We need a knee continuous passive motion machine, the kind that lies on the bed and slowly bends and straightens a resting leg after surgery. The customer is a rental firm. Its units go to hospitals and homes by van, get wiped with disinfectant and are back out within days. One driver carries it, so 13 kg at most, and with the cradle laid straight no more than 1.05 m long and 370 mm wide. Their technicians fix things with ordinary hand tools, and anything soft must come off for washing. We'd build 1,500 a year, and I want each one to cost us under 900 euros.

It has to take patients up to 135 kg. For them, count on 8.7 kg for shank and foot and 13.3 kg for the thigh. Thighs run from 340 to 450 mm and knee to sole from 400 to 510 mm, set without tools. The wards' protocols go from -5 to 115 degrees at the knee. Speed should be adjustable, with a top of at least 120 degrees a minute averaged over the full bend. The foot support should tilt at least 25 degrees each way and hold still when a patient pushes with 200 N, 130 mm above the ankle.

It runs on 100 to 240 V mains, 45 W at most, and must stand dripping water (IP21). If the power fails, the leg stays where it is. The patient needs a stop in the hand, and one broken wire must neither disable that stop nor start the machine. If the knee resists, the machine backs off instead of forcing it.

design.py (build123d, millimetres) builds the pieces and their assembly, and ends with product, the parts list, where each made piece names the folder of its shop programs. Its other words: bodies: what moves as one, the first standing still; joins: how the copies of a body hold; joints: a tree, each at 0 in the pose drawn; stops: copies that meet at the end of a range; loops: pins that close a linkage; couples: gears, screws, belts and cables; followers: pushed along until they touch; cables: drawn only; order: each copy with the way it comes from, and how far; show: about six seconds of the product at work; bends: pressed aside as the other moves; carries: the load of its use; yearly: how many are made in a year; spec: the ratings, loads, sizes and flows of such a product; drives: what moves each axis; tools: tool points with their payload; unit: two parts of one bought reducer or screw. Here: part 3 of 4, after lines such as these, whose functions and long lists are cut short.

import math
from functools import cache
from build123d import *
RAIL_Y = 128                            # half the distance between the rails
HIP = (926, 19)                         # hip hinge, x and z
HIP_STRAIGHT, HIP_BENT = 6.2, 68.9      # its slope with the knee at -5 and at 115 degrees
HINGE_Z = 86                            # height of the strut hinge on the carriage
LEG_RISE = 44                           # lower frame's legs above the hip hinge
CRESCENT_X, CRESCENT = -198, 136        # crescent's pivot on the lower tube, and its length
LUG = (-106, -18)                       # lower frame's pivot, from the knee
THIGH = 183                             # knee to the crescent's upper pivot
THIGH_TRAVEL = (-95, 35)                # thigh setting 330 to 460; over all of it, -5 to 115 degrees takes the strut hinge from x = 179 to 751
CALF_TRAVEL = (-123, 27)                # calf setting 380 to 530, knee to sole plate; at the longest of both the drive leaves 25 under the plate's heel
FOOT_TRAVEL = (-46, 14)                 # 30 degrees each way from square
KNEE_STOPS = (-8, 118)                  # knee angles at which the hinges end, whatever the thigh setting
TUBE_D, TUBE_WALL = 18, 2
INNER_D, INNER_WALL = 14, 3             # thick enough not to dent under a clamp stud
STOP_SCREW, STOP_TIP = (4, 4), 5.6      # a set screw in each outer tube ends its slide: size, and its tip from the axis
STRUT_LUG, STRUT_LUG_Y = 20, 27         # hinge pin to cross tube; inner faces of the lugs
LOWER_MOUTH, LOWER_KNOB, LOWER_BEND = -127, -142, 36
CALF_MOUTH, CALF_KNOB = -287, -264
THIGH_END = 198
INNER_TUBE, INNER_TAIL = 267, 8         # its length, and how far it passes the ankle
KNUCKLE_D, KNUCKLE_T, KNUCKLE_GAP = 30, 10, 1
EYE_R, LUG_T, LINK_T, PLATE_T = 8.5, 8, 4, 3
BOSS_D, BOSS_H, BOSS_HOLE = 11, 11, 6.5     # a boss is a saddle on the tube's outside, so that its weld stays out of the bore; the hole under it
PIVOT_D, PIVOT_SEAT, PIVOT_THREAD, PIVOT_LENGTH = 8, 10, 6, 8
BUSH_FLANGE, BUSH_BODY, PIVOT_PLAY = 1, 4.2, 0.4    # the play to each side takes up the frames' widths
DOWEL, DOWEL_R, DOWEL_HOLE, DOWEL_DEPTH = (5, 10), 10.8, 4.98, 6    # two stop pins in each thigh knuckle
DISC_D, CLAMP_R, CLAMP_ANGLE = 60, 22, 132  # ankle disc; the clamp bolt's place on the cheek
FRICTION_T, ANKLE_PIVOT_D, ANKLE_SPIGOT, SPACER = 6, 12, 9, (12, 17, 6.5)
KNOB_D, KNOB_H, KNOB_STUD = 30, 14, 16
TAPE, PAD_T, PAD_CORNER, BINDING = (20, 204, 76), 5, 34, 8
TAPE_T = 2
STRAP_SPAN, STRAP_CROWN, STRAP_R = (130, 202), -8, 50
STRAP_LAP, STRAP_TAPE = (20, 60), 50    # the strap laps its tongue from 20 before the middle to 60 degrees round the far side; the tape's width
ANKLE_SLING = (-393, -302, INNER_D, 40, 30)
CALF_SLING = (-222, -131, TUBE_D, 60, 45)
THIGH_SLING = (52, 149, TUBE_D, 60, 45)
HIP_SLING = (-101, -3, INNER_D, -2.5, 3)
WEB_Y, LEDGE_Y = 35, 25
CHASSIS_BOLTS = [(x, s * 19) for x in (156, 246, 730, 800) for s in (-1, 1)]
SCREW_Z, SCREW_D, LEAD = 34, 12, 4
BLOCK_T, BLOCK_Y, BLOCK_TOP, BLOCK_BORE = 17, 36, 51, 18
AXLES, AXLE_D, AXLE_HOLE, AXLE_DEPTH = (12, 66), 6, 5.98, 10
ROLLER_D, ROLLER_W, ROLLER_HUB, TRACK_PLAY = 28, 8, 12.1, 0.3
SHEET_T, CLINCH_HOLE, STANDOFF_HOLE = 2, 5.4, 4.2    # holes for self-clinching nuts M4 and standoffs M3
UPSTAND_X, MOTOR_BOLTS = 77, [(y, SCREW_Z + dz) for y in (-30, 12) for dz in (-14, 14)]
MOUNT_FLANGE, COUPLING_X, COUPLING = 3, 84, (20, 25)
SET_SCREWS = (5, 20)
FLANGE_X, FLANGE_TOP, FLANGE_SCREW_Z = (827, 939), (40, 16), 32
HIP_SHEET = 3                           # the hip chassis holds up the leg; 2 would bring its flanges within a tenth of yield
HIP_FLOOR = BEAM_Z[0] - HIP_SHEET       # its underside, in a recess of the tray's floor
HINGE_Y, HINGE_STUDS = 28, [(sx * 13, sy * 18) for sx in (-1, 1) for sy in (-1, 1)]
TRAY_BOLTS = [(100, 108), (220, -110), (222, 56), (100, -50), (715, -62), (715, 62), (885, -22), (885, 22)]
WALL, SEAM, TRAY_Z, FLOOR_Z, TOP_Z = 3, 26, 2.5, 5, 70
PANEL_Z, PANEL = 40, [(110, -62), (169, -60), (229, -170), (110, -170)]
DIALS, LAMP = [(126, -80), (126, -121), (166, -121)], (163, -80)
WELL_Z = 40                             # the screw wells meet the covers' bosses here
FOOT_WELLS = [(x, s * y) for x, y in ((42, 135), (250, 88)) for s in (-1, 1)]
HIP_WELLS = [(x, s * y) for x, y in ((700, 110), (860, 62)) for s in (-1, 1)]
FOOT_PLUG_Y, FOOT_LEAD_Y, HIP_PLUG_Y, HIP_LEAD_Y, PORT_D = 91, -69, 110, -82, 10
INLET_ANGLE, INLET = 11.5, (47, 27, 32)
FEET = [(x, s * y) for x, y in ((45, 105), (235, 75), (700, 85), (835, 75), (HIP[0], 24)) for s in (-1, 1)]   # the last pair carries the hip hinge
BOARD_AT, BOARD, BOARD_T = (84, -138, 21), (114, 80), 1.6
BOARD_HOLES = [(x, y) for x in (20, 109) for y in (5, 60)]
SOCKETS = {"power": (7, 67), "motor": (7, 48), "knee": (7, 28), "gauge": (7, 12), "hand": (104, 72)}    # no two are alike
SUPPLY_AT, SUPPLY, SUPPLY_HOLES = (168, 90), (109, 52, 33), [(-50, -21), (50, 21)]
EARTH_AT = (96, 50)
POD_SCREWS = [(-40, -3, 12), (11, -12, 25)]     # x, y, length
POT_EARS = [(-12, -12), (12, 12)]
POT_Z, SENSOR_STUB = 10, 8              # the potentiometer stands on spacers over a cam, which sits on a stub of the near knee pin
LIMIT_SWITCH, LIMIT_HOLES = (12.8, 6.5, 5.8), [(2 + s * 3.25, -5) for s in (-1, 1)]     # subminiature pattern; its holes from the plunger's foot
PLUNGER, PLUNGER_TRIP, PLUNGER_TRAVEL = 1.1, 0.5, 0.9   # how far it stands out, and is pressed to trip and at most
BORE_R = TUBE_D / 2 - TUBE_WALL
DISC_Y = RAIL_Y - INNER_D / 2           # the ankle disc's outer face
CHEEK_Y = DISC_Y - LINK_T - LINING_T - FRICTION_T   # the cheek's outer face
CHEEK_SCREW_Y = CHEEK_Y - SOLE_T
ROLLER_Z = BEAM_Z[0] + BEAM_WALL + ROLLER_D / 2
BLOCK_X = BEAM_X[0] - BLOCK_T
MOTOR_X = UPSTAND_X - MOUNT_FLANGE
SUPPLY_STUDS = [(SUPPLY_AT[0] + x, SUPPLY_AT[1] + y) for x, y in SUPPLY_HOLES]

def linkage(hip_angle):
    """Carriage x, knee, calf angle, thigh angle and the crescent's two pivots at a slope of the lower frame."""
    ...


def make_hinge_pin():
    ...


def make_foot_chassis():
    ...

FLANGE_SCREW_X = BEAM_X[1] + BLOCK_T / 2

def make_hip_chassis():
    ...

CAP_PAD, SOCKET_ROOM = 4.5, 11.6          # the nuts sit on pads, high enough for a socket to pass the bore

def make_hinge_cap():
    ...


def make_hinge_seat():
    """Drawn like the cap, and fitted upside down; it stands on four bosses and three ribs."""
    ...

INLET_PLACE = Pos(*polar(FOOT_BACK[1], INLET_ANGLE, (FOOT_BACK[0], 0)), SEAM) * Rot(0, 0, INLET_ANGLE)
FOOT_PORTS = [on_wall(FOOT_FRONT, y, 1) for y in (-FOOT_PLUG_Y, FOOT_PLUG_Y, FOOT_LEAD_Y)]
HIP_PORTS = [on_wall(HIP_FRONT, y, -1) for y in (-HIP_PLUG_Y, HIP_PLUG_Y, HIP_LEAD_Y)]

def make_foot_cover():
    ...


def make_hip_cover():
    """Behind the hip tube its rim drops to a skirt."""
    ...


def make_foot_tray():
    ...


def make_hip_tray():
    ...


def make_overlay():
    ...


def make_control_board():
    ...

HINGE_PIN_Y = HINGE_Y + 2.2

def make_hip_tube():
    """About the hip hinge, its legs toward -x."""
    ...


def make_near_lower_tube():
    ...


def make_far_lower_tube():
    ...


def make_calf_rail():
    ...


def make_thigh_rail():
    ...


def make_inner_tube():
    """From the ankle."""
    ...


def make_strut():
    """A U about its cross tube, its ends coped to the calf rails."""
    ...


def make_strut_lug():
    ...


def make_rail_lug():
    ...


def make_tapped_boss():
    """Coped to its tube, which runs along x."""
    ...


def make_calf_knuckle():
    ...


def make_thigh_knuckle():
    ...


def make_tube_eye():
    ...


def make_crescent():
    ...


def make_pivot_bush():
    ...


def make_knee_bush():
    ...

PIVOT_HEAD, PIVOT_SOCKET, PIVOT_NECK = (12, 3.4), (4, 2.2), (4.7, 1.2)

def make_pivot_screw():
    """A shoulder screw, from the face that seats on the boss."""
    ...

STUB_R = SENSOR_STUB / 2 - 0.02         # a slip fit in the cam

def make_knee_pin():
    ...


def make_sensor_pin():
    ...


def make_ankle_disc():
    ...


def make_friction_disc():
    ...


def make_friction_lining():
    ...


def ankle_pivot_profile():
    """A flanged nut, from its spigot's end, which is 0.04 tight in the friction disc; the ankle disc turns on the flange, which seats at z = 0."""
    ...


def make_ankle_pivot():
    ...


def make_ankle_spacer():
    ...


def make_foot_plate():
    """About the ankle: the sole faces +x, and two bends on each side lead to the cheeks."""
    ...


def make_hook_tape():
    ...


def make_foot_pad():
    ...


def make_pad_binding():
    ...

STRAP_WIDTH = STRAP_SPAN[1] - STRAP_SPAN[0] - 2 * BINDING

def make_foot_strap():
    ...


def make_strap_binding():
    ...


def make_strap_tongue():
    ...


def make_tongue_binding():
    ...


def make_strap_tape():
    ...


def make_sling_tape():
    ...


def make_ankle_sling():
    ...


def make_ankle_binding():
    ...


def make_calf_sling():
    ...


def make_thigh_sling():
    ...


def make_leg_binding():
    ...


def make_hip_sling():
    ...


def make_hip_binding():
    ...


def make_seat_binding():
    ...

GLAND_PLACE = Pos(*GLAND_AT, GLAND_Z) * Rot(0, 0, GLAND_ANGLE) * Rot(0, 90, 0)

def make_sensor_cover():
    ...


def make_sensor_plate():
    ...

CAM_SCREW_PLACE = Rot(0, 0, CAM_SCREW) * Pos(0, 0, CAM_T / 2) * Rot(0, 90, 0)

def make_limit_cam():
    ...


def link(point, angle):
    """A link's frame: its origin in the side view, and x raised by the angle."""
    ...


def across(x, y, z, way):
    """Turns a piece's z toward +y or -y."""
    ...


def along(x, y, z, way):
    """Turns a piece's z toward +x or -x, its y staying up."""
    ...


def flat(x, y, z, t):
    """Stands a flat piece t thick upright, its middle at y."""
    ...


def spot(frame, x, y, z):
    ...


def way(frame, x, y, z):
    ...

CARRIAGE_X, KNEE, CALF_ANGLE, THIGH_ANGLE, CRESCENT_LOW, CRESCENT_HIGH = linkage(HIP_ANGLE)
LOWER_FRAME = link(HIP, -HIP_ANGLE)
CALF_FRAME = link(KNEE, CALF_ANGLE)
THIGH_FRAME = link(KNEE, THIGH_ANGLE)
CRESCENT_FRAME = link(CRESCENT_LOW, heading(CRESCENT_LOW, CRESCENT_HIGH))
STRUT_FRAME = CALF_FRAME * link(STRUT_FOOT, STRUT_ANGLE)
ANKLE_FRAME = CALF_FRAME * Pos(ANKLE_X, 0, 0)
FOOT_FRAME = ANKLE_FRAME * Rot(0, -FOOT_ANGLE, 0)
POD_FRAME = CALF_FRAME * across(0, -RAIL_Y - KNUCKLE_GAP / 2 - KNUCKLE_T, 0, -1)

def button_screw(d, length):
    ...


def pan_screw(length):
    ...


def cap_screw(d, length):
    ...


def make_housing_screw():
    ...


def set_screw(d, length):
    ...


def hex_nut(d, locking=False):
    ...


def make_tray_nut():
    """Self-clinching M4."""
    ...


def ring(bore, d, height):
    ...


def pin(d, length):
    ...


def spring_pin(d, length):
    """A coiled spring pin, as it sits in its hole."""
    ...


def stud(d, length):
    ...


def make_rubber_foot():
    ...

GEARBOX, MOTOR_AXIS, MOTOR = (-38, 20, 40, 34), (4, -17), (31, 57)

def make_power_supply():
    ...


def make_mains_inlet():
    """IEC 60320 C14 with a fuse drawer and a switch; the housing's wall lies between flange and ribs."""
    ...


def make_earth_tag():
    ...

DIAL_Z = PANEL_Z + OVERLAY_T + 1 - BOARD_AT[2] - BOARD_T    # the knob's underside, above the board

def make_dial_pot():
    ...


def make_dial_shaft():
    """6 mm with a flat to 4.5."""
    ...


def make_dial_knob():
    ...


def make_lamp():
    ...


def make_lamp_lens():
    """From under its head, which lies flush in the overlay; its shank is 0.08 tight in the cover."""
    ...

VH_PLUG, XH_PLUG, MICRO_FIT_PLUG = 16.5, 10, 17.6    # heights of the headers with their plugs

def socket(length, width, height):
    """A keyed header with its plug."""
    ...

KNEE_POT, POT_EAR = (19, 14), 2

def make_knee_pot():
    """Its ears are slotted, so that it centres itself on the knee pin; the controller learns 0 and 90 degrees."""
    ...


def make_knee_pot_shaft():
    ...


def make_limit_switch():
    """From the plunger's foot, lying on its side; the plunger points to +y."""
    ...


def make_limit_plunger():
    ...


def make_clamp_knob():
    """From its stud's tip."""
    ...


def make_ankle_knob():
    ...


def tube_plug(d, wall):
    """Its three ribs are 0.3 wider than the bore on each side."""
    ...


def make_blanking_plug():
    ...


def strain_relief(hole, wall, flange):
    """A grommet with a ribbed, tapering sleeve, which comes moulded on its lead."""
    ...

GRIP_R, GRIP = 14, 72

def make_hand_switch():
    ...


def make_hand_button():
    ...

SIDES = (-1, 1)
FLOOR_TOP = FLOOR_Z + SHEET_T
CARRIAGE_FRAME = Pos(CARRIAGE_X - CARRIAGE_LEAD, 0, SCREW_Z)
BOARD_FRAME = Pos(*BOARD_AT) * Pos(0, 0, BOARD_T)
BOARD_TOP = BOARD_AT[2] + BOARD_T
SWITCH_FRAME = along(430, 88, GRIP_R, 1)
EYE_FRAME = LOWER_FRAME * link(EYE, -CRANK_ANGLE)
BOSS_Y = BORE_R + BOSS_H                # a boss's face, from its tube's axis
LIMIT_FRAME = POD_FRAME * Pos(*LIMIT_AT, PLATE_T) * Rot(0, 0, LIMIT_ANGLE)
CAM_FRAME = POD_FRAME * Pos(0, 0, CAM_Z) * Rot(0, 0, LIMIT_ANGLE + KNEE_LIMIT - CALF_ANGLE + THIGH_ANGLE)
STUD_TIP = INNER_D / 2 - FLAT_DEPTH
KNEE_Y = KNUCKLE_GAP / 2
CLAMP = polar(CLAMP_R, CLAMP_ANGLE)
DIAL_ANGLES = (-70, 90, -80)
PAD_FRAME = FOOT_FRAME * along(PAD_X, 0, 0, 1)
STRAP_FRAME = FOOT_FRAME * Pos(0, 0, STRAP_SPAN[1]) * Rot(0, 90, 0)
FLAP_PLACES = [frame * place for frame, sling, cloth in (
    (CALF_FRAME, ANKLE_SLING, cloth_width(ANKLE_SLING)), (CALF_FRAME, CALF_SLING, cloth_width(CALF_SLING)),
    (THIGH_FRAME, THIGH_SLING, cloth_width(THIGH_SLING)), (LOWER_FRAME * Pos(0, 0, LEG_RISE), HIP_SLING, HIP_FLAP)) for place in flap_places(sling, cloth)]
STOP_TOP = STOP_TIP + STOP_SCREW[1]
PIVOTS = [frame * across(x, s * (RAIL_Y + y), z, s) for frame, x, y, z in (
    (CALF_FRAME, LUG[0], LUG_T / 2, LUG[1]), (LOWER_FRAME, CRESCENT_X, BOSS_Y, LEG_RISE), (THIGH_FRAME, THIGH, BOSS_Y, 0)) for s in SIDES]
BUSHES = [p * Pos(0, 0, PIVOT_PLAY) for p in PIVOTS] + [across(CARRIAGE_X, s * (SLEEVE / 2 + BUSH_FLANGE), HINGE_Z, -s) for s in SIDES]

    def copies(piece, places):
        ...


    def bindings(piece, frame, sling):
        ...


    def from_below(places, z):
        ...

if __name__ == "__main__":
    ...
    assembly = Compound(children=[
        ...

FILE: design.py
        across(CARRIAGE_X, 0, HINGE_Z, 1) * make_hinge_pin(),  # Hinge pin-1
        *copies(button_screw(5, 10), [across(CARRIAGE_X, s * (STRUT_LUG_Y + PLATE_T), HINGE_Z, s) for s in SIDES]),  # Hinge screw

        Location() * make_foot_chassis(),  # Foot chassis-1
        Location() * make_hip_chassis(),  # Hip chassis-1
        *copies(button_screw(5, 8), from_below(CHASSIS_BOLTS[:4], FLOOR_Z) + from_below(CHASSIS_BOLTS[4:], HIP_FLOOR)),  # Chassis screw
        *copies(button_screw(5, 10), [across(FLANGE_SCREW_X, s * (BLOCK_Y + HIP_SHEET), FLANGE_SCREW_Z, s) for s in SIDES]),  # Flange screw
        Location() * make_foot_tray(),  # Foot tray-1
        Location() * make_hip_tray(),  # Hip tray-1
        *copies(make_tray_nut(), [Pos(x, y, FLOOR_TOP) for x, y in TRAY_BOLTS]),  # Tray nut
        *copies(button_screw(4, 8), from_below(TRAY_BOLTS, TRAY_Z)),  # Tray screw
        Location() * make_foot_cover(),  # Foot cover-1
        Location() * make_hip_cover(),  # Hip cover-1
        *copies(make_housing_screw(), from_below(FOOT_WELLS + HIP_WELLS, WELL_Z - 2.5)),  # Housing screw
        *copies(make_rubber_foot(), [Pos(x, y, TRAY_Z) for x, y in FEET]),  # Rubber foot
        *copies(make_blanking_plug(), FOOT_PORTS[:2] + HIP_PORTS[:2]),  # Blanking plug
        *copies(strain_relief(PORT_D, 3.5, 1.5), [place * Pos(0, 0, 0.15) for place in (FOOT_PORTS[2], HIP_PORTS[2])]),  # Strain relief
        Pos(0, 0, PANEL_Z) * make_overlay(),  # Overlay-1

        INLET_PLACE * make_mains_inlet(),  # Mains inlet-1
        Pos(*SUPPLY_AT, FLOOR_TOP) * make_power_supply(),  # Power supply-1
        *copies(stud(3, 10), [Pos(x, y, FLOOR_Z) for x, y in SUPPLY_STUDS]),  # Supply stud
        *copies(hex_nut(3, True), [Pos(x, y, FLOOR_TOP + 3) for x, y in SUPPLY_STUDS]),  # Supply nut
        Pos(*EARTH_AT, FLOOR_Z) * stud(4, 10),  # Earth stud-1
        Pos(*EARTH_AT, FLOOR_TOP) * make_earth_tag(),  # Earth tag-1
        Pos(*EARTH_AT, FLOOR_TOP + 0.8) * ring(4.3, 8, 0.5),  # Lock washer-1
        Pos(*EARTH_AT, FLOOR_TOP + 1.3) * hex_nut(4),  # Earth nut-1
        *copies(ring(3, STANDOFF_HOLE, BOARD_AT[2] - FLOOR_Z), [Pos(BOARD_AT[0] + x, BOARD_AT[1] + y, FLOOR_Z) for x, y in BOARD_HOLES]),  # Standoff
        Pos(*BOARD_AT) * make_control_board(),  # Control board-1
        *copies(pan_screw(6), [BOARD_FRAME * Pos(x, y, 0) for x, y in BOARD_HOLES]),  # Board screw
        BOARD_FRAME * Pos(*SOCKETS["power"], 0) * socket(8, 8.5, VH_PLUG),  # Power socket-1
        BOARD_FRAME * Pos(*SOCKETS["motor"], 0) * socket(18.7, 4.4, MICRO_FIT_PLUG),  # Motor socket-1
        BOARD_FRAME * Pos(*SOCKETS["knee"], 0) * socket(15, 5.8, XH_PLUG),  # Knee socket-1
        BOARD_FRAME * Pos(*SOCKETS["gauge"], 0) * socket(12.5, 5.8, XH_PLUG),  # Gauge socket-1
        BOARD_FRAME * Pos(*SOCKETS["hand"], 0) * socket(10, 5.8, XH_PLUG),  # Hand socket-1
        *copies(make_dial_pot(), [Pos(x, y, BOARD_TOP) for x, y in DIALS]),  # Dial pot
        *copies(make_dial_shaft(), [Pos(x, y, BOARD_TOP) * Rot(0, 0, a) for (x, y), a in zip(DIALS, DIAL_ANGLES)]),  # Dial shaft
        *copies(make_dial_knob(), [Pos(x, y, BOARD_TOP + DIAL_Z) * Rot(0, 0, a) for (x, y), a in zip(DIALS, DIAL_ANGLES)]),  # Dial knob
        Pos(*LAMP, BOARD_TOP) * make_lamp(),  # Lamp-1
        Pos(*LAMP, PANEL_Z) * make_lamp_lens(),  # Lamp lens-1
        SWITCH_FRAME * make_hand_switch(),  # Hand switch-1
        SWITCH_FRAME * Pos(0, 0, GRIP) * make_hand_button(),  # Hand button-1

        link(HIP, 180) * make_hinge_seat(),  # Hinge seat-1
        link(HIP, 0) * make_hinge_cap(),  # Hinge cap-1
        *copies(stud(4, 25), [Pos(HIP[0] + x, y, HIP_FLOOR) for x, y in HINGE_STUDS]),  # Hinge stud
        *copies(hex_nut(4, True), [link(HIP, 0) * Pos(x, y, CAP_PAD) for x, y in HINGE_STUDS]),  # Hinge nut
        LOWER_FRAME * make_hip_tube(),  # Hip tube-1
        *copies(spring_pin(4, 20), [LOWER_FRAME * Pos(0, s * HINGE_PIN_Y, -10) for s in SIDES]),  # Cross pin
        LOWER_FRAME * Pos(0, -RAIL_Y, LEG_RISE) * make_near_lower_tube(),  # Near lower tube-1
        LOWER_FRAME * Pos(0, RAIL_Y, LEG_RISE) * make_far_lower_tube(),  # Far lower tube-1
        *copies(make_tube_eye(), [EYE_FRAME * Pos(0, s * RAIL_Y, 0) * Rot(90 - 90 * s, 0, 0) for s in SIDES]),  # Tube eye
        *copies(make_tapped_boss(), [LOWER_FRAME * across(x, s * (RAIL_Y + BORE_R), LEG_RISE, s) for x in (LOWER_KNOB, CRESCENT_X) for s in SIDES]),  # Lower boss
        *copies(make_clamp_knob(), [LOWER_FRAME * across(LOWER_KNOB, s * (RAIL_Y + STUD_TIP), LEG_RISE, s) for s in SIDES]),  # Thigh knob
        *copies(set_screw(*STOP_SCREW), [LOWER_FRAME * Pos(LOWER_KNOB, s * RAIL_Y, LEG_RISE - STOP_TOP) * Rot(180, 0, 0) for s in SIDES]),  # Thigh stop

        *copies(make_calf_rail(), [CALF_FRAME * Pos(0, s * RAIL_Y, 0) * Rot(0, 0, 180) for s in SIDES]),  # Calf rail
        *copies(make_calf_knuckle(), [CALF_FRAME * Pos(0, s * RAIL_Y, 0) * Rot(0, 0, 180) for s in SIDES]),  # Calf knuckle
        *copies(make_rail_lug(), [CALF_FRAME * flat(LUG[0], s * RAIL_Y, LUG[1], LUG_T) for s in SIDES]),  # Rail lug
        *copies(make_tapped_boss(), [CALF_FRAME * Pos(CALF_KNOB, s * RAIL_Y, BORE_R) for s in SIDES]),  # Calf boss
        *copies(make_clamp_knob(), [CALF_FRAME * Pos(CALF_KNOB, s * RAIL_Y, STUD_TIP) for s in SIDES]),  # Calf knob
        *copies(set_screw(*STOP_SCREW), [CALF_FRAME * across(CALF_KNOB, s * RAIL_Y + STOP_TOP, 0, 1) for s in SIDES]),  # Calf stop
        STRUT_FRAME * Pos(STRUT_LUG, 0, 0) * make_strut(),  # Strut-1
        *copies(make_strut_lug(), [STRUT_FRAME * flat(0, s * (STRUT_LUG_Y + PLATE_T / 2), 0, PLATE_T) for s in SIDES]),  # Strut lug
        *copies(make_thigh_rail(), [THIGH_FRAME * across(0, s * RAIL_Y, 0, s) for s in SIDES]),  # Thigh rail
        *copies(make_thigh_knuckle(), [THIGH_FRAME * Pos(0, s * RAIL_Y, 0) for s in SIDES]),  # Thigh knuckle
        *copies(pin(*DOWEL), [THIGH_FRAME * across(0, s * RAIL_Y + KNEE_Y + DOWEL_DEPTH, k * DOWEL_R, -1) for s in SIDES for k in SIDES]),  # Knee stop
        *copies(make_tapped_boss(), [THIGH_FRAME * across(THIGH, s * (RAIL_Y + BORE_R), 0, s) for s in SIDES]),  # Thigh boss
        *copies(tube_plug(TUBE_D, TUBE_WALL), [THIGH_FRAME * along(THIGH_END, s * RAIL_Y, 0, 1) for s in SIDES]),  # Thigh plug
        *copies(make_knee_bush(), [CALF_FRAME * across(0, s * RAIL_Y + KNEE_Y, 0, -1) for s in SIDES]),  # Knee bush
        CALF_FRAME * across(0, KNEE_Y - RAIL_Y, 0, -1) * make_sensor_pin(),  # Sensor pin-1
        CALF_FRAME * across(0, KNEE_Y + RAIL_Y, 0, -1) * make_knee_pin(),  # Knee pin-1
        *copies(make_crescent(), [CRESCENT_FRAME * flat(0, s * (RAIL_Y + BOSS_Y + PIVOT_PLAY + BUSH_FLANGE + LINK_T / 2), 0, LINK_T) for s in SIDES]),  # Crescent
        *copies(make_pivot_screw(), PIVOTS),  # Pivot screw
        *copies(make_pivot_bush(), BUSHES),  # Pivot bush

        POD_FRAME * make_sensor_plate(),  # Sensor plate-1
        CAM_FRAME * make_limit_cam(),  # Limit cam-1
        CAM_FRAME * CAM_SCREW_PLACE * Pos(0, 0, STUB_R + 3) * set_screw(3, 3),  # Cam screw-1
        LIMIT_FRAME * make_limit_switch(),  # Limit switch-1
        LIMIT_FRAME * make_limit_plunger(),  # Limit plunger-1
        *copies(cap_screw(2, 8), [LIMIT_FRAME * Pos(x, y, LIMIT_SWITCH[2]) for x, y in LIMIT_HOLES]),  # Switch screw
        *copies(ring(3.2, 5, POT_Z - PLATE_T), [POD_FRAME * Pos(x, y, PLATE_T) for x, y in POT_EARS]),  # Pot spacer
        POD_FRAME * Pos(0, 0, POT_Z) * make_knee_pot(),  # Knee pot-1
        POD_FRAME * Pos(0, 0, POT_Z) * make_knee_pot_shaft(),  # Knee pot shaft-1

        *copies(pan_screw(12), [POD_FRAME * Pos(x, y, POT_Z + POT_EAR) for x, y in POT_EARS]),  # Pot screw
        POD_FRAME * GLAND_PLACE * Pos(0, 0, -0.2) * strain_relief(7, 2.7, 0.7),  # Knee relief-1
        POD_FRAME * make_sensor_cover(),  # Sensor cover-1
        POD_FRAME * Pos(*POD_SCREWS[0]) * pan_screw(POD_SCREWS[0][2]),  # Nose screw-1
        POD_FRAME * Pos(*POD_SCREWS[1]) * pan_screw(POD_SCREWS[1][2]),  # Pod screw-1

        *copies(make_inner_tube(), [ANKLE_FRAME * Pos(0, s * RAIL_Y, 0) for s in SIDES]),  # Inner tube
        *copies(tube_plug(INNER_D, INNER_WALL), [ANKLE_FRAME * along(-INNER_TAIL, s * RAIL_Y, 0, -1) for s in SIDES]),  # Inner plug
        *copies(make_ankle_disc(), [ANKLE_FRAME * flat(0, s * (DISC_Y - LINK_T / 2), 0, LINK_T) for s in SIDES]),  # Ankle disc
        FOOT_FRAME * make_foot_plate(),  # Foot plate-1
        *copies(make_friction_disc(), [FOOT_FRAME * Rot(0, -CLAMP_ANGLE, 0) * flat(0, s * (CHEEK_Y + FRICTION_T / 2), 0, FRICTION_T) for s in SIDES]),  # Friction disc
        *copies(make_ankle_pivot(), [FOOT_FRAME * across(0, s * (CHEEK_Y + FRICTION_T), 0, s) for s in SIDES]),  # Ankle pivot
        *copies(make_friction_lining(), [FOOT_FRAME * Rot(0, -CLAMP_ANGLE, 0) * across(0, s * (CHEEK_Y + FRICTION_T), 0, s) for s in SIDES]),  # Friction lining
        *copies(button_screw(6, 12), [FOOT_FRAME * across(0, s * CHEEK_SCREW_Y, 0, -s) for s in SIDES]),  # Ankle screw
        *copies(button_screw(6, 45), [FOOT_FRAME * across(CLAMP[0], s * CHEEK_SCREW_Y, CLAMP[1], -s) for s in SIDES]),  # Clamp bolt
        *copies(make_ankle_spacer(), [FOOT_FRAME * across(CLAMP[0], s * DISC_Y, CLAMP[1], s) for s in SIDES]),  # Ankle spacer
        *copies(make_ankle_knob(), [FOOT_FRAME * across(CLAMP[0], s * (DISC_Y + SPACER[1]), CLAMP[1], s) for s in SIDES]),  # Ankle knob

        PAD_FRAME * Pos(0, 0, -TAPE_T) * make_hook_tape(),  # Hook tape-1
        PAD_FRAME * make_foot_pad(),  # Foot pad-1
        PAD_FRAME * make_pad_binding(),  # Pad binding-1
        STRAP_FRAME * Pos(BINDING, 0, 0) * make_foot_strap(),  # Foot strap-1
        *bindings(make_strap_binding(), STRAP_FRAME, (0, STRAP_SPAN[1] - STRAP_SPAN[0])),  # Strap binding
        STRAP_FRAME * Pos(BINDING, 0, 0) * make_strap_tongue(),  # Strap tongue-1
        *bindings(make_tongue_binding(), STRAP_FRAME, (0, STRAP_SPAN[1] - STRAP_SPAN[0])),  # Tongue binding
        STRAP_FRAME * Pos(BINDING + (STRAP_WIDTH - STRAP_TAPE) / 2, 0, 0) * make_strap_tape(),  # Strap tape-1
        CALF_FRAME * Pos(ANKLE_SLING[0] + BINDING, 0, 0) * make_ankle_sling(),  # Ankle sling-1
        *bindings(make_ankle_binding(), CALF_FRAME, ANKLE_SLING),  # Ankle binding
        CALF_FRAME * Pos(CALF_SLING[0] + BINDING, 0, 0) * make_calf_sling(),  # Calf sling-1
        THIGH_FRAME * Pos(THIGH_SLING[0] + BINDING, 0, 0) * make_thigh_sling(),  # Thigh sling-1
        *bindings(make_leg_binding(), CALF_FRAME, CALF_SLING) + bindings(make_leg_binding(), THIGH_FRAME, THIGH_SLING),  # Leg binding
        LOWER_FRAME * Pos(HIP_SLING[0] + BINDING, 0, LEG_RISE) * make_hip_sling(),  # Hip sling-1
        LOWER_FRAME * Pos(HIP_SLING[0], 0, LEG_RISE) * make_hip_binding(),  # Hip binding-1
        LOWER_FRAME * Pos(HIP_SLING[1] - BINDING, 0, LEG_RISE) * make_seat_binding(),  # Seat binding-1
        *copies(make_sling_tape(), FLAP_PLACES),  # Sling tape
    ])


# ================================================================ product
def made(name, material, finish, **more):
    return {name: {"folder": name.lower().replace(" ", "_"), "material": material, "finish": finish, **more}}


def family(names, material, finish):
    return {k: v for name in names for k, v in made(name, material, finish).items()}


def unit(name, finish, material, grams, **more):
    return {"bought": name, "finish": finish, "material": material, "grams": grams, **more}


def thread(male, d, pitch, start, end):
    return {"male": male, "d": d, "pitch": pitch, "from": list(start), "to": list(end)}


def c(name, *numbers):
    """Copies by number."""
    return [f"{name}-{k}" for k in numbers]


def upto(name, count):
    return c(name, *range(1, count + 1))


def z_thread(male, d, pitch, z0, z1, x=0, y=0):
    return thread(male, d, pitch, (x, y, z0), (x, y, z1))


TEAL, OFF_WHITE, CLOTH, EDGING, BLACK = "#14b1a4 plastic", "#d9d8cd plastic", "#dcd9d0 fabric", "#17a5b0 fabric", "black plastic"
STEEL, FREE_CUTTING, ALUMINIUM, ACETAL = "mild steel S235", "free-cutting steel 11SMnPb30", "aluminium 6061-T6", "acetal (POM)"
STRONG_STEEL, SHEET_ALUMINIUM, BRONZE = "structural steel S355", "aluminium 5052-H32", "phosphor bronze"
GEARMOTOR = "DC motor 24 V 20 W with self-locking worm stage 40:1 and Hall pulse output, 150 rpm, 0.4 N m rated, 0.9 N m peak"
BALL_SCREW = "ball screw 12 x 4 rolled, with SFU1204 nut"
THRUST, DIAL, SENSOR = "angular contact ball bearing 708, 8 x 22 x 7", "potentiometer RK09K 10k, with friction", "potentiometer 10k, conductive plastic, endless, flange mount"
SWITCH = "hand switch, pendant push button, changeover contact, 24 V 0.1 A"
LIMIT = "subminiature limit switch 12.8 x 6.5 x 5.8 with pin plunger, gold contacts, normally closed, 30 V 0.1 A"
BOSS = {"folder": "tapped_boss", "material": STEEL, "finish": "chrome", "threads": [z_thread(False, 6, 1, BOSS_H, TUBE_WALL)]}
KNEE_THREAD = [z_thread(True, 8, 1.25, -2, -KNUCKLE_T)]
CLAMP_KNOB = unit("star knob 30 with stud M6x16", BLACK, "PA6-GF30", 14, threads=[z_thread(True, 6, 1, KNOB_STUD, 0)])

PIECES = {
    **made("Beam", "aluminium 6063-T6", "#c9c4b4 anodised aluminium"),
    **made("Slot lip", "rubber EPDM", "black rubber"),
    **family(["Buffer", "Friction lining"], "rubber NBR", "black rubber"),
    **family(["Thrust block", "Bearing block", "Carriage"], ALUMINIUM, "aluminium"),
    **family(["Bearing retainer", "Foot chassis", "Hinge pin", "Limit cam"], STEEL, "zinc steel"),
    **made("Hip chassis", STRONG_STEEL, "zinc steel"),
    **family(["Roller", "Hinge seat", "Hinge cap", "Pivot bush"], ACETAL, "white plastic"),
    **made("Knee bush", BRONZE, "bronze"),
    **family(["Foot cover", "Hip cover"], "ABS V0", TEAL),
    **family(["Foot tray", "Hip tray"], "ABS V0", OFF_WHITE),
    **made("Sensor cover", "ABS", TEAL),
    **made("Foot plate", SHEET_ALUMINIUM, "#14b1a4 paint"),
    **made("Overlay", "PET", "#13664f plastic"),
    **made("Control board", "FR4", "green"),
    **family(["Hinge sleeve", "Near lower tube", "Far lower tube", "Calf rail", "Thigh rail", "Strut lug", "Crescent", "Sensor plate", "Ankle disc"],
             STEEL, "chrome"),
    **family(["Fin", "Strut", "Hip tube", "Inner tube"], STRONG_STEEL, "chrome"),
    **made("Friction disc", STEEL, "chrome", threads=[z_thread(False, 6, 1, FRICTION_T, 0, CLAMP_R)]),
    **made("Rail lug", STEEL, "chrome", threads=[z_thread(False, 6, 1, LUG_T, 0)]),
    **family(["Tube eye", "Calf knuckle"], "cast steel", "chrome"),
    **made("Thigh knuckle", "cast steel", "chrome", threads=[thread(False, 8, 1.25, (0, KNEE_Y, 0), (0, KNEE_Y + KNUCKLE_T, 0))]),
    "Lower boss": BOSS, "Calf boss": BOSS, "Thigh boss": BOSS,
    **made("Pivot screw", "bolt steel 23MnB4", "nickel", threads=[z_thread(True, 6, 1, -PIVOT_NECK[1], -PIVOT_LENGTH)]),
    **made("Knee pin", "stainless steel 303", "stainless steel", threads=KNEE_THREAD),
    **made("Sensor pin", "stainless steel 303", "stainless steel", threads=KNEE_THREAD),
    **made("Ankle pivot", FREE_CUTTING, "nickel", threads=[z_thread(False, 6, 1, ankle_pivot_profile()[0][1], ankle_pivot_profile()[-1][1])]),
    **made("Ankle spacer", FREE_CUTTING, "nickel"),
    **family(["Ankle sling", "Calf sling", "Thigh sling", "Hip sling", "Foot pad"], "fabric", CLOTH),
    **family(["Ankle binding", "Leg binding", "Hip binding", "Seat binding", "Pad binding", "Strap binding", "Tongue binding"], "fabric", EDGING),
    **family(["Foot strap", "Strap tongue"], "fabric", "#9a8688 fabric"),
    **family(["Hook tape", "Strap tape", "Sling tape"], "fabric", "black fabric"),

    "Gearmotor": unit(GEARMOTOR, "zinc steel", "steel", 388, threads=[z_thread(False, 4, 0.7, 0, -8, y, z - SCREW_Z) for y, z in MOTOR_BOLTS]),
    "Gearmotor shaft": unit(GEARMOTOR, "steel", "steel", 12),
    "Motor mount": unit("anti-vibration grommet M4 with steel sleeve", "black rubber", "rubber", 2),
    "Coupling": unit("jaw coupling 20 x 25, bores 8 and 6, 2 N m", "aluminium", "aluminium", 18,
                     threads=[thread(False, 4, 0.7, (0, COUPLING[0] / 2, z), (0, r, z)) for z, r in zip(SET_SCREWS, (4, 3))]),
    "Ball screw": unit(BALL_SCREW, "steel", "steel", 620, threads=[z_thread(True, 8, 1, 1, -9)]),
    "Ball nut": unit(BALL_SCREW, "steel", "steel", 120),
    "Ball nut screw": unit("socket shoulder screw 5 x 10, M4", "blackened steel", "steel", 4, threads=[z_thread(True, 4, 0.7, 0, -8)]),
    "Locknut": unit("bearing locknut M8x1, self-locking", "blackened steel", "steel", 7, threads=[z_thread(False, 8, 1, 0, -7)]),
    "Thrust inner ring": unit(THRUST, "steel", "steel", 4), "Thrust outer ring": unit(THRUST, "steel", "steel", 8),
    "Floating inner ring": {"bought": "BEARING 608"}, "Floating outer ring": {"bought": "BEARING 608"},
    "Mains inlet": unit("IEC 60320 C14 inlet 250 V 2 A with double-pole switch and two fuses T1A", BLACK, "PA6", 40),
    "Power supply": unit("encapsulated medical power supply, 100-240 V AC to 24 V DC 1.9 A 45 W", BLACK, "PC", 260),
    "Earth tag": unit("crimp ring terminal M4", "tin", "copper", 1),
    "Block pin": unit("coiled spring pin ISO 8750 3x24", "blackened steel", "spring steel", 0.8),
    "Cross pin": unit("coiled spring pin ISO 8750 4x20", "blackened steel", "spring steel", 1.2),
    "Lock washer": unit("toothed lock washer DIN 6797 A M4", "zinc steel", "steel", 0.2),
    "Power socket": unit("JST VH connector, 2 poles, 10 A, with plug", "white plastic", "PA6", 2),
    "Motor socket": unit("Molex Micro-Fit 3.0 connector, 5 poles, 5 A, with plug", BLACK, "PA6", 2),
    **{f"{name} socket": unit(f"JST XH connector, {poles} poles, 3 A, with plug", "white plastic", "PA6", 1) for name, poles in (("Knee", 5), ("Gauge", 4), ("Hand", 3))},
    "Strain gauge": unit("foil strain gauge, full bridge 1 kOhm 5 V for aluminium, with cover coat and lead", "white plastic", "silicone", 0.3),
    "Limit switch": unit(LIMIT, BLACK, "PA6", 0.6), "Limit plunger": unit(LIMIT, "white plastic", "PA6", 0.02),
    "Pot spacer": unit("spacer sleeve 5 x 3.2 x 7", "nickel", "brass", 0.7),
    "Knee stop": unit("hardened dowel pin ISO 8734 5x10", "steel", "hardened steel", 1.5),
    "Dial pot": unit(DIAL, BLACK, "PA6", 2), "Dial shaft": unit(DIAL, BLACK, "PA6", 1),
    "Dial knob": unit("push-on pointer knob 15 for a 6 mm D shaft", "#9b9a98 plastic", "ABS", 3),
    "Lamp": unit("LED 3 mm amber 2 V 10 mA on a spacer", "#e08a1e plastic", "acrylic", 1),
    "Lamp lens": unit("sealed press-in lens for a 3 mm hole, amber", "#e08a1e plastic", "PC", 0.1),
    "Knee pot": unit(SENSOR, BLACK, "PA6", 10), "Knee pot shaft": unit(SENSOR, "stainless steel", "steel", 2),
    "Hand switch": unit(SWITCH, BLACK, "ABS", 35), "Hand button": unit(SWITCH, "#d3202a plastic", "ABS", 1),
    "Thigh knob": CLAMP_KNOB, "Calf knob": CLAMP_KNOB,
    "Ankle knob": unit("star knob 30 with through thread M6", BLACK, "PA6-GF30", 11, threads=[z_thread(False, 6, 1, 0, KNOB_H)]),
    "Thigh plug": unit("ribbed tube plug 18", BLACK, "TPE", 2), "Inner plug": unit("ribbed tube plug 14", BLACK, "TPE", 1),
    "Blanking plug": unit("blind grommet for a 10 mm hole", "black rubber", "rubber", 1),
    "Strain relief": unit("strain relief grommet for a 10 mm hole, moulded on a cable of 4", "black rubber", "rubber", 2),
    "Knee relief": unit("strain relief grommet for a 7 mm hole, moulded on a cable of 4", "black rubber", "rubber", 1),
    **{name: {"bought": size} for name, size in {
        "Block screw": "ISO4762 M5x30", "Retainer screw": "ISO4762 M3x10", "Set screw": "ISO4026 M4x6", "Circlip": "DIN6799 7",
        "Motor screw": "ISO7380 M4x16", "Motor washer": "ISO7089 M4", "Flange screw": "ISO7380 M5x10", "Roller axle": "ISO2338 6x22",
        "Fin screw": "ISO7380 M5x12", "Chassis screw": "ISO7380 M5x8", "Tray screw": "ISO7380 M4x8", "Tray nut": "CLINCH M4",
        "Housing screw": "TAPPING 3.5x13", "Rubber foot": "FOOT 20x2.5", "Supply stud": "STUD M3x10", "Supply nut": "ISO10511 M3", "Earth stud": "STUD M4x10",
        "Earth nut": "ISO4032 M4", "Standoff": "STANDOFF M3x16", "Board screw": "ISO7045 M3x6", "Hinge stud": "STUD M4x25",
        "Hinge nut": "ISO10511 M4", "Pot screw": "ISO7045 M3x12", "Nose screw": "ISO7045 M3x12",
        "Pod screw": "ISO7045 M3x25", "Switch screw": "ISO4762 M2x8", "Cam screw": "ISO4026 M3x3"}.items()},
    **{name: {"bought": size, "finish": "stainless steel"} for name, size in {
        "Hinge screw": "ISO7380 M5x10", "Ankle screw": "ISO7380 M6x12", "Clamp bolt": "ISO7380 M6x45",
        "Thigh stop": "ISO4026 M4x4", "Calf stop": "ISO4026 M4x4"}.items()},
}

X, Y, Z = [1, 0, 0], [0, 1, 0], [0, 0, 1]
NAMES = ("near", "far")
STROKE = [round(linkage(a)[0] - CARRIAGE_X, 1) for a in (HIP_STRAIGHT, HIP_BENT)]
KNEE_TRAVEL = [round(stop - CALF_ANGLE + THIGH_ANGLE, 1) for stop in KNEE_STOPS]
LOOSE, UNSCREWED = 120, 13 * 360    # degrees by which a clamp knob is slackened, and by which it leaves its thread
DIAL_NAMES = ("speed dial", "extension dial", "flexion dial")
ROLLER_SPOTS = [spot(CARRIAGE_FRAME, x, s * (WEB_Y - ROLLER_W / 2), ROLLER_Z - SCREW_Z) for x in AXLES for s in SIDES]


def hinge(name, on, moves, at, axis=Y, **more):
    return {"name": name, "type": "hinge", "on": on, "moves": moves, "at": at, "axis": axis, **more}


def clamp(name, on, at, axis):
    return {"name": name, "type": "screw", "on": on, "moves": name, "at": at, "axis": axis, "pitch": 1, "range": [0, UNSCREWED], "comes_out": True}


def slackened(kind):
    return {f"{side} {kind} knob": LOOSE for side in NAMES}


BODIES = {
    "base": ["Beam-1"],
    "screw": ["Ball screw-1", *upto("Thrust inner ring", 2), "Floating inner ring-1", "Circlip-1", "Locknut-1", "Coupling-1", *upto("Set screw", 2), "Gearmotor shaft-1"],
    "carriage": ["Carriage-1", "Ball nut-1", *upto("Ball nut screw", 2), *upto("Roller axle", 4), "Fin-1", *upto("Fin screw", 2), "Hinge sleeve-1", *c("Pivot bush", 7, 8)],
    **{f"roller {k}": c("Roller", k) for k in (1, 2, 3, 4)},
    "hip tube": ["Hip tube-1", *upto("Cross pin", 2), "Hip sling-1", "Hip binding-1", "Seat binding-1", *c("Sling tape", 7, 8)],
    "lower frame": ["Near lower tube-1", "Far lower tube-1", *upto("Tube eye", 2), *upto("Lower boss", 4), *upto("Thigh stop", 2),
                    *c("Pivot bush", 1, 2), *c("Pivot screw", 3, 4)],
    "calf frame": ["Strut-1", *(k for name in ("Calf rail", "Calf knuckle", "Rail lug", "Calf boss", "Strut lug", "Knee bush", "Pivot screw", "Hinge screw",
                                               "Calf stop", "Pot screw", "Pot spacer", "Switch screw", "Leg binding") for k in upto(name, 2)), *c("Sling tape", 3, 4),
                   "Hinge pin-1", "Sensor plate-1", "Limit switch-1", "Knee pot-1", "Knee relief-1", "Sensor cover-1", "Nose screw-1", "Pod screw-1", "Calf sling-1"],
    "thigh frame": [*(k for name in ("Thigh rail", "Thigh knuckle", "Thigh boss", "Thigh plug") for k in upto(name, 2)), "Knee pin-1", "Sensor pin-1", "Limit cam-1", "Cam screw-1",
                    *upto("Knee stop", 4), *c("Pivot screw", 5, 6), "Knee pot shaft-1", "Thigh sling-1", *c("Leg binding", 3, 4), *c("Sling tape", 5, 6)],
    **{f"{side} crescent": [f"Crescent-{k}", *c("Pivot bush", 2 + k, 4 + k)] for k, side in enumerate(NAMES, 1)},
    "foot carrier": [*(k for name in ("Inner tube", "Inner plug", "Ankle disc", "Ankle binding", "Sling tape") for k in upto(name, 2)), "Ankle sling-1"],
    "foot": ["Foot plate-1", *(k for name in ("Friction disc", "Friction lining", "Ankle pivot", "Ankle screw", "Clamp bolt", "Ankle spacer", "Strap binding",
                                              "Tongue binding") for k in upto(name, 2)),
             "Hook tape-1", "Foot pad-1", "Pad binding-1", "Foot strap-1", "Strap tongue-1", "Strap tape-1"],
    **{f"{side} {kind.lower()} knob": [f"{kind} knob-{k}"] for kind in ("Thigh", "Calf", "Ankle") for k, side in enumerate(NAMES, 1)},
    **{name: [f"Dial shaft-{k}", f"Dial knob-{k}"] for k, name in enumerate(DIAL_NAMES, 1)},
    "button": ["Hand button-1"],
    "plunger": ["Limit plunger-1"],
}

JOINTS = [
    # The range is -5 to 115 degrees of knee with the thigh slide clamped as drawn; it shifts with that setting
    {"name": "carriage", "type": "slide", "on": "base", "moves": "carriage", "at": [CARRIAGE_X, 0, SCREW_Z], "axis": X, "range": STROKE,
     "after": {"thigh length": 0}},
    hinge("screw", "base", "screw", [BLOCK_X, 0, SCREW_Z], X),
    *(hinge(f"roller {k}", "carriage", f"roller {k}", at) for k, at in enumerate(ROLLER_SPOTS, 1)),
    # Hip, lug, knee and crescents follow the carriage through the loops; the knee's stops end the travel of them all.
    # For a short thigh or calf setting the hip or ankle sling is opened, and gathered, wrapped on further along or left off;
    # so short a shank has its centre of mass on the calf sling, and the strap holds the foot.
    hinge("hip", "base", "hip tube", spot(LOWER_FRAME, 0, 0, 0)),
    {"name": "thigh length", "type": "slide", "on": "hip tube", "moves": "lower frame", "at": spot(LOWER_FRAME, LOWER_KNOB, 0, LEG_RISE),
     "axis": way(LOWER_FRAME, -1, 0, 0), "range": list(THIGH_TRAVEL), "after": slackened("thigh"), "holds_by": ["Thigh knob-1", "Hip tube-1"]},
    hinge("lug", "lower frame", "calf frame", spot(CALF_FRAME, LUG[0], 0, LUG[1])),
    hinge("knee", "calf frame", "thigh frame", spot(CALF_FRAME, 0, 0, 0), range=KNEE_TRAVEL, after={"thigh length": 0}),
    *(hinge(f"{side} crescent", "lower frame", f"{side} crescent", spot(PIVOTS[2 + k], 0, 0, 3)) for k, side in enumerate(NAMES)),
    {"name": "calf length", "type": "slide", "on": "calf frame", "moves": "foot carrier", "at": spot(CALF_FRAME, CALF_KNOB, 0, 0),
     "axis": way(CALF_FRAME, -1, 0, 0), "range": list(CALF_TRAVEL), "after": slackened("calf"), "holds_by": ["Calf knob-1", "Inner tube-1"]},
    hinge("foot tilt", "foot carrier", "foot", spot(ANKLE_FRAME, 0, 0, 0), [0, -1, 0], range=list(FOOT_TRAVEL), after=slackened("ankle"),
          holds_by=["Friction lining-1", "Ankle disc-1"]),
    *(clamp(f"{side} thigh knob", "lower frame", spot(LOWER_FRAME, LOWER_KNOB, s * (RAIL_Y + BOSS_Y), LEG_RISE), [0, s, 0]) for side, s in zip(NAMES, SIDES)),
    *(clamp(f"{side} calf knob", "calf frame", spot(CALF_FRAME, CALF_KNOB, s * RAIL_Y, BOSS_Y), way(CALF_FRAME, 0, 0, 1)) for side, s in zip(NAMES, SIDES)),
    *(clamp(f"{side} ankle knob", "foot", spot(FOOT_FRAME, CLAMP[0], s * (DISC_Y + SPACER[1]), CLAMP[1]), [0, s, 0]) for side, s in zip(NAMES, SIDES)),
    *(hinge(name, "base", name, [x, y, BOARD_TOP + 7], Z, range=[-135 - a, 135 - a], holds_by=[f"Dial pot-{k}", f"Dial shaft-{k}"])
      for k, (name, (x, y), a) in enumerate(zip(DIAL_NAMES, DIALS, DIAL_ANGLES), 1)),
    # The return springs of button and plunger are inside their switches. The plunger is 0.2 in at 115 degrees, trips at 0.5, and is 0.8 in on the knee's stop.
    {"name": "plunger", "type": "slide", "on": "calf frame", "moves": "plunger", "at": spot(LIMIT_FRAME, 0, 0, LIMIT_SWITCH[2] / 2),
     "axis": way(LIMIT_FRAME, 0, -1, 0), "range": [0, PLUNGER_TRAVEL]},
    {"name": "button", "type": "slide", "on": "base", "moves": "button", "at": spot(SWITCH_FRAME, 0, 0, GRIP), "axis": [-1, 0, 0], "range": [0, 2], "holds_by": "hand"},
]


def pairs(kind, first, second, count=2):
    return [[f"{first}-{k}", f"{second}-{k}", kind] for k in range(1, count + 1)]


def each(kind, names, other):
    return [[name, other, kind] for name in names]


BOARD_SOCKETS = [f"{name.title()} socket-1" for name in SOCKETS]
# Pivot screws, knee pins, set screws, stop screws and the other machine screws of drive and cradle have a locking patch on their threads; the knobs have none.
JOINS = [
    # TIG welds, in jigs; the strut's lugs are welded with a hinge pin between them
    ["Hinge sleeve-1", "Fin-1", "weld"], ["Sensor plate-1", "Calf knuckle-1", "weld"],
    *each("weld", upto("Calf rail", 2) + upto("Strut lug", 2), "Strut-1"),
    *(j for name in ("Calf knuckle", "Rail lug", "Calf boss") for j in pairs("weld", name, "Calf rail")),
    *(j for name in ("Thigh knuckle", "Thigh boss") for j in pairs("weld", name, "Thigh rail")),
    *each("weld", ["Tube eye-1", *c("Lower boss", 1, 3)], "Near lower tube-1"), *each("weld", ["Tube eye-2", *c("Lower boss", 2, 4)], "Far lower tube-1"),
    *pairs("weld", "Ankle disc", "Inner tube"),
    # pressed in or clinched, after plating
    *each("press", [*upto("Thrust inner ring", 2), "Floating inner ring-1"], "Ball screw-1"),
    *each("press", upto("Roller axle", 4), "Carriage-1"), *each("press", upto("Cross pin", 2), "Hip tube-1"),
    *each("press", upto("Block pin", 4), "Beam-1"), *each("press", c("Block pin", 1, 2), "Thrust block-1"), *each("press", c("Block pin", 3, 4), "Bearing block-1"),
    *each("press", c("Knee stop", 1, 2), "Thigh knuckle-1"), *each("press", c("Knee stop", 3, 4), "Thigh knuckle-2"),
    *pairs("press", "Ankle pivot", "Friction disc"), ["Lamp lens-1", "Foot cover-1", "press"],
    *each("press", ["Earth stud-1", *upto("Supply stud", 2), *upto("Standoff", 4), *upto("Tray nut", 4)], "Foot chassis-1"),
    *each("press", [*upto("Hinge stud", 4), *c("Tray nut", 5, 6, 7, 8)], "Hip chassis-1"),
    *pairs("press", "Pivot bush", "Tube eye"), *pairs("press", "Knee bush", "Calf knuckle"), *each("press", c("Pivot bush", 7, 8), "Hinge sleeve-1"),
    *each("press", c("Pivot bush", 3, 5), "Crescent-1"), *each("press", c("Pivot bush", 4, 6), "Crescent-2"),
    *pairs("press", "Thigh plug", "Thigh rail"), *pairs("press", "Inner plug", "Inner tube"), *pairs("press", "Dial knob", "Dial shaft", 3),
    # bonded, soldered and sewn
    *each("glue", upto("Slot lip", 2), "Beam-1"), *each("glue", ["Strain gauge-1", "Buffer-1"], "Thrust block-1"), *each("glue", ["Bearing block-1", "Buffer-3"], "Buffer-2"),
    *pairs("glue", "Friction lining", "Friction disc"),
    *each("glue", c("Rubber foot", 1, 2, 3, 4), "Foot tray-1"), *each("glue", c("Rubber foot", 5, 6, 7, 8, 9, 10), "Hip tray-1"),
    ["Overlay-1", "Foot cover-1", "glue"], ["Hook tape-1", "Foot plate-1", "glue"],
    *each("solder", [*upto("Dial pot", 3), *BOARD_SOCKETS, "Lamp-1"], "Control board-1"),
    # One half of each hook-and-loop tape is fixed to either side; the halves part to open a sling or the strap, or to wash the pad.
    ["Hook tape-1", "Foot pad-1", "sew"], ["Pad binding-1", "Foot pad-1", "sew"],
    *each("sew", ["Pad binding-1", "Strap tape-1", *upto("Strap binding", 2)], "Foot strap-1"),
    *each("sew", ["Pad binding-1", "Strap tape-1", *upto("Tongue binding", 2)], "Strap tongue-1"),
    *(j for k, name in enumerate(("Ankle", "Calf", "Thigh", "Hip")) for j in each("sew", c("Sling tape", 2 * k + 1, 2 * k + 2), f"{name} sling-1")),
    *each("sew", upto("Ankle binding", 2), "Ankle sling-1"), *each("sew", c("Leg binding", 1, 2), "Calf sling-1"),
    *each("sew", c("Leg binding", 3, 4), "Thigh sling-1"), *each("sew", ["Hip binding-1", "Seat binding-1"], "Hip sling-1"),
]


def put(names, source=None, travel=30, **more):
    names = [names] if isinstance(names, str) else list(names)
    return {"put": names, **({"from": source, "travel": travel} if source else {}), **more}


def group(name, *steps):
    return {"group": name, "steps": list(steps)}


def both_sides(name, first=1, travel=30):
    """A near and a far copy, each from its own side."""
    return [put(f"{name}-{first + k}", [0, s, 0], travel) for k, s in enumerate(SIDES)]


BACK, DOWN, NEAR = [-1, 0, 0], [0, 0, -1], [0, -1, 0]
CALF_X, CALF_Z, FOOTWARD = way(CALF_FRAME, 1, 0, 0), way(CALF_FRAME, 0, 0, 1), way(CALF_FRAME, -1, 0, 0)


def lower_tube_steps(k, s, tube):
    out = [0, s, 0]
    return group(f"{NAMES[k - 1]} lower tube", put(tube), put(f"Tube eye-{k}", way(EYE_FRAME, -1, 0, 0)), put(c("Lower boss", k, k + 2), out), put(f"Pivot bush-{k}", [0, -s, 0]))


def thigh_rail_steps(k, s):
    return group(f"{NAMES[k - 1]} thigh rail", put(f"Thigh rail-{k}"), put(f"Thigh knuckle-{k}", way(THIGH_FRAME, -1, 0, 0)), put(f"Thigh boss-{k}", [0, s, 0]),
                 put(c("Knee stop", 2 * k - 1, 2 * k), NEAR), put(f"Thigh plug-{k}", way(THIGH_FRAME, 1, 0, 0)))


ORDER = [
    put("Beam-1"), *(put(lip, X, 700) for lip in upto("Slot lip", 2)),
    group("fin", put("Fin-1"), put("Hinge sleeve-1", Y, 40), *both_sides("Pivot bush", 7), put("Hinge pin-1", Y, 60)),
    group("ball screw", put(["Ball screw-1", "Ball nut-1"])),
    group("carriage", put("Carriage-1"), put(c("Roller axle", 1, 3), NEAR), put(c("Roller axle", 2, 4), Y), put(c("Roller", 1, 3), NEAR), put(c("Roller", 2, 4), Y),
          put("@fin", Z), put(upto("Fin screw", 2), path=[[0, 0, 14], [0, 40, 0]]), put("@ball screw", X, 320), put(upto("Ball nut screw", 2), X)),
    put("@carriage", BACK, 720),
    group("block 1", put("Thrust block-1"), put("Strain gauge-1", BACK), put("Buffer-1", X)), group("block 2", put("Bearing block-1"), put("Buffer-2", BACK), put("Buffer-3", BACK)),
    *(step for k, out in ((1, BACK), (2, X)) for step in (
        put(f"@block {k}", out, 50), put(c("Block pin", 2 * k - 1, 2 * k), out), put(c("Block screw", *range(4 * k - 3, 4 * k + 1)), out, 40))),
    put(["Thrust inner ring-2", "Thrust outer ring-2"], BACK, 40), put(["Thrust inner ring-1", "Thrust outer ring-1"], BACK, 40),
    put("Bearing retainer-1", BACK), put(upto("Retainer screw", 4), BACK), put("Locknut-1", BACK), put("Coupling-1", BACK),
    put(["Floating inner ring-1", "Floating outer ring-1"], X), put("Circlip-1", NEAR),
    group("board", put("Control board-1"), *(put([f"Dial pot-{k}", f"Dial shaft-{k}"], Z) for k in (1, 2, 3)),
          put([*BOARD_SOCKETS, "Lamp-1"], Z)),
    group("foot chassis", put("Foot chassis-1"), put(["Earth stud-1", *upto("Supply stud", 2), *upto("Standoff", 4)], DOWN), put(upto("Tray nut", 4), Z),
          put(upto("Motor mount", 4), X), put(["Gearmotor-1", "Gearmotor shaft-1"], BACK), put(upto("Motor washer", 4), X), put(upto("Motor screw", 4), X),
          put("Power supply-1", Z), put(upto("Supply nut", 2), Z), put("Earth tag-1", Z), put("Lock washer-1", Z), put("Earth nut-1", Z), put("@board", Z), put(upto("Board screw", 4), Z)),
    put("@foot chassis", BACK, 200), put(upto("Set screw", 2), Z),
    group("hip chassis", put("Hip chassis-1"), put(upto("Hinge stud", 4), DOWN), put(c("Tray nut", 5, 6, 7, 8), Z), put("Hinge seat-1", Z)),
    put("@hip chassis", DOWN, 60), put(upto("Chassis screw", 8), DOWN), *both_sides("Flange screw"),
    group("hip tube", put("Hip tube-1"), put(upto("Cross pin", 2), way(LOWER_FRAME, 0, 0, 1))),
    put("@hip tube", Z, 60), put("Hinge cap-1", Z), put(upto("Hinge nut", 4), Z),
    put(["Foot tray-1", "Hip tray-1"], DOWN, 60), put(upto("Tray screw", 8), DOWN), put(upto("Rubber foot", len(FEET)), DOWN),
    put(["Mains inlet-1", *upto("Blanking plug", 4), *upto("Strain relief", 2)], Z),
    put("Foot cover-1", Z, 70), put("Hip cover-1", path=[[0, 0, 58], [-150, 0, 0], [0, 0, 200]]), put(upto("Housing screw", 8), DOWN, 60),
    put("Overlay-1", Z), put(["Lamp lens-1", *upto("Dial knob", 3)], Z), put(["Hand switch-1", "Hand button-1"], Y, 60),
    lower_tube_steps(1, -1, "Near lower tube-1"), lower_tube_steps(2, 1, "Far lower tube-1"),
    *(put(f"@{side} lower tube", way(LOWER_FRAME, -1, 0, 0), 120) for side in NAMES),
    put(upto("Thigh stop", 2), way(LOWER_FRAME, 0, 0, -1), 10), *both_sides("Thigh knob"),
    group("calf frame", put("Strut-1"), put(upto("Strut lug", 2), way(STRUT_FRAME, -1, 0, 0)), put(upto("Calf rail", 2), CALF_Z),
          put(upto("Calf knuckle", 2), CALF_X), put(upto("Rail lug", 2), way(CALF_FRAME, 0, 0, -1)), put(upto("Calf boss", 2), CALF_Z),
          put("Sensor plate-1", NEAR), put(upto("Knee bush", 2), Y)),
    put("@calf frame", Z, 80), *both_sides("Hinge screw"), *both_sides("Pivot screw"),
    thigh_rail_steps(1, -1), thigh_rail_steps(2, 1), *(put(f"@{side} thigh rail", Y) for side in NAMES), put(["Sensor pin-1", "Knee pin-1"], NEAR),
    *(group(f"{side} crescent", put(f"Crescent-{k}"), put(c("Pivot bush", 2 + k, 4 + k), [0, -s, 0])) for k, side, s in zip((1, 2), NAMES, SIDES)),
    *(put(f"@{side} crescent", [0, s, 0]) for side, s in zip(NAMES, SIDES)), *both_sides("Pivot screw", 3), *both_sides("Pivot screw", 5),
    # The cam is set with the knee held at the limit angle, so that the switch just opens.
    put(["Limit switch-1", "Limit plunger-1"], NEAR), put(upto("Switch screw", 2), NEAR), put("Limit cam-1", NEAR), put("Cam screw-1", way(CAM_FRAME * CAM_SCREW_PLACE, 0, 0, 1), 10),
    put(upto("Pot spacer", 2), NEAR), put(["Knee pot-1", "Knee pot shaft-1"], NEAR), put(upto("Pot screw", 2), NEAR),
    group("sensor cover", put("Sensor cover-1"), put("Knee relief-1", Y)), put("@sensor cover", NEAR, 40), put(["Nose screw-1", "Pod screw-1"], NEAR),
    *(group(f"{side} inner tube", put(f"Inner tube-{k}"), put(f"Ankle disc-{k}", [0, -s, 0]), put(f"Inner plug-{k}", FOOTWARD)) for k, side, s in zip((1, 2), NAMES, SIDES)),
    *(group(f"{side} friction disc", put(f"Friction disc-{k}"), put(f"Ankle pivot-{k}", [0, s, 0]), put(f"Friction lining-{k}", [0, s, 0]))
      for k, side, s in zip((1, 2), NAMES, SIDES)),
    group("foot", put("Foot plate-1"), *(put(f"@{side} friction disc", [0, s, 0]) for side, s in zip(NAMES, SIDES)), put("Ankle screw-1", Y), put("Ankle screw-2", NEAR),
          put("Clamp bolt-1", Y, 50), put("Clamp bolt-2", NEAR, 50), *(put(f"@{side} inner tube", [0, s, 0], 45) for side, s in zip(NAMES, SIDES)),
          *both_sides("Ankle spacer", travel=40), *both_sides("Ankle knob"), put("Hook tape-1", way(FOOT_FRAME, 1, 0, 0))),
    put("@foot", FOOTWARD, 160), put(upto("Calf stop", 2), Y), put(upto("Calf knob", 2), CALF_Z),
    group("foot pad", put("Foot pad-1"), *(put(names, way(FOOT_FRAME, 1, 0, 0)) for names in (
        "Pad binding-1", "Strap tongue-1", upto("Tongue binding", 2), "Strap tape-1", "Foot strap-1", upto("Strap binding", 2)))),
    put("@foot pad", way(FOOT_FRAME, 1, 0, 0)),
    # The slings come with their bindings and tapes sewn on; each flap is wrapped round its tube and pressed shut.
    *(put(names, in_place="wound") for names in (["Hip sling-1", "Thigh sling-1", "Calf sling-1", "Ankle sling-1"],
                                                 ["Hip binding-1", "Seat binding-1", *upto("Leg binding", 4), *upto("Ankle binding", 2)], upto("Sling tape", 8))),
]


def lead(d, finish, *points):
    """A cable through (body, place, direction) points; a bare place and direction lie on the base."""
    return {"d": d, "finish": finish, "through": [[*(("base",) if len(p) == 2 else ()), *p] for p in points]}


def socket_top(name, height, aside=0):
    return spot(BOARD_FRAME, SOCKETS[name][0], SOCKETS[name][1] + aside, height)


SUPPLY_Z = FLOOR_TOP + 10
SUPPLY_IN, SUPPLY_OUT = (SUPPLY_AT[0] + s * (SUPPLY[0] / 2 - 2) for s in SIDES)
INWARD, TAG_X = way(INLET_PLACE, 1, 0, 0), INLET[2] + 7
CHANNEL = (-45, SEAM)
MOTOR_END = GEARBOX[0] - MOTOR[1]
RELIEF_FRAME = POD_FRAME * GLAND_PLACE
# The coil is a retractile PUR cord. It hangs free outside the near rail, and slides over the smooth lower tube and strut as it stretches.
COIL_D, COIL_Y = 14, -RAIL_Y - 26
COIL_TOP, COIL_FOOT = spot(CALF_FRAME, -58, COIL_Y, -74), [654, COIL_Y, 72]
COIL_WAY = [b - a for a, b in zip(COIL_TOP, COIL_FOOT)]
POT_TAGS = (-KNEE_POT[0] / 2, 0, POT_Z + 7)

# Mains, 100-240 V 0.5 A: inlet (switch, two fuses) -> live and neutral -> power supply; earth -> stud on the foot chassis -> bare threads -> beam.
# The cradle has no earth of its own: it sits on acetal bushes, and only the 5 V knee lead reaches it.
# 24 V 1.9 A: power supply -> supply lead -> J1 -> fuse F1 1.6 A -> transistor Q1 -> H-bridge U2 (1.3 A at most) -> J2 -> motor leads -> gearmotor (0.8 A rated).
# 5 V 40 mA: regulator U3 -> controller U1, watchdog U4, run latch U5 to U8, gate U9, three dials and lamp; by J2 and the pulse lead the motor's
# Hall sensor; by J3 and the coiled lead (five cores) the knee potentiometer and the limit switch; by J6 and the gauge lead (four cores) the
# strain gauge, which U10 reads.
# Stop: the hand switch (changeover, J4, three cores) and the run latch's transistor Q2 lie in series in Q1's gate circuit. Either contact stops the
# motor and drops the latch without software. Only both together, 2 s or more later, restart it, and U1 then reverses. A broken or crushed lead so
# cannot start the machine or defeat the stop, and U1 lights the lamp when the contacts disagree. Power-up, the watchdog and U1 can only drop the latch.
# Flexion limit: the limit switch opens at 116.5 degrees, or its lead breaks, and U9 then shuts the bridge's flexion input whatever U1 and the
# potentiometer say. The drive so never reaches the flexion stop; on the extension stop its 850 N and the leg are 70 N m, which the pins bear.
# Force: the strain gauge gives the screw's thrust with its sign, behind the worm's friction: 1.5 mV/V at 850 N, read to 1 N. The thrust at rest before
# a start is this leg's weight; U1 scales the linkage's weight curve to it, for the thigh setting that the motor's pulses per degree of knee give.
# In either direction it reverses when the thrust leaves that curve by 20 N m at the knee: as drawn 300 N at -5 degrees, 120 N at 30, 60 N at 90 and
# 48 N at 115. It drops the latch if pulses and knee angle disagree, or if the motor's current stays at the bridge's limit.
# The worm stage locks itself: there is no brake, and no fan.
CABLES = [
    *(lead(2, colour, (spot(INLET_PLACE, TAG_X, y, 0), INWARD), ([SUPPLY_IN, SUPPLY_AT[1] + dy, SUPPLY_Z], X))
      for colour, y, dy in (("brown plastic", 12, 5), ("blue plastic", 0, -5))),
    lead(2, "#9bbf30 plastic", (spot(INLET_PLACE, TAG_X, -12, 0), INWARD), ([66, 68, 17], [0, -1, -0.6]), ([EARTH_AT[0] - 18, EARTH_AT[1], FLOOR_TOP + 2], X)),
    lead(3.5, "grey plastic", ([SUPPLY_OUT, SUPPLY_AT[1], SUPPLY_Z], X), ([234, 86, 32], Z), ([215, 76, 47], BACK), ([125, 60, 52], [-1, -0.4, 0]),
         ([95, 10, 56], NEAR), ([91, -56, 54], NEAR), (socket_top("power", VH_PLUG), DOWN)),

    *(lead(1.8, colour, (socket_top("motor", MICRO_FIT_PLUG, 4.5 - 1.5 * s), Z), ([82 + s, -95 - 2 * s, 55 - 2 * s], [-0.6, -1, 0]), ([64 + 7 * s, -116 + 3 * s, 47], [-1, -0.3, -0.5]),
           ([MOTOR_X + MOTOR_AXIS[1] + 11 * s, MOTOR_END - 5, SCREW_Z + MOTOR_AXIS[0]], Y)) for colour, s in (("red plastic", 1), (BLACK, -1))),
    lead(2.5, "grey plastic", (socket_top("motor", MICRO_FIT_PLUG, -3), Z), ([84, -103, 46], [-0.7, -1, -0.4]), ([70, -119, 31], [-1, -0.3, -0.4]),
         ([MOTOR_X + MOTOR_AXIS[1], MOTOR_END, SCREW_Z + MOTOR_AXIS[0] - 10], Y)),
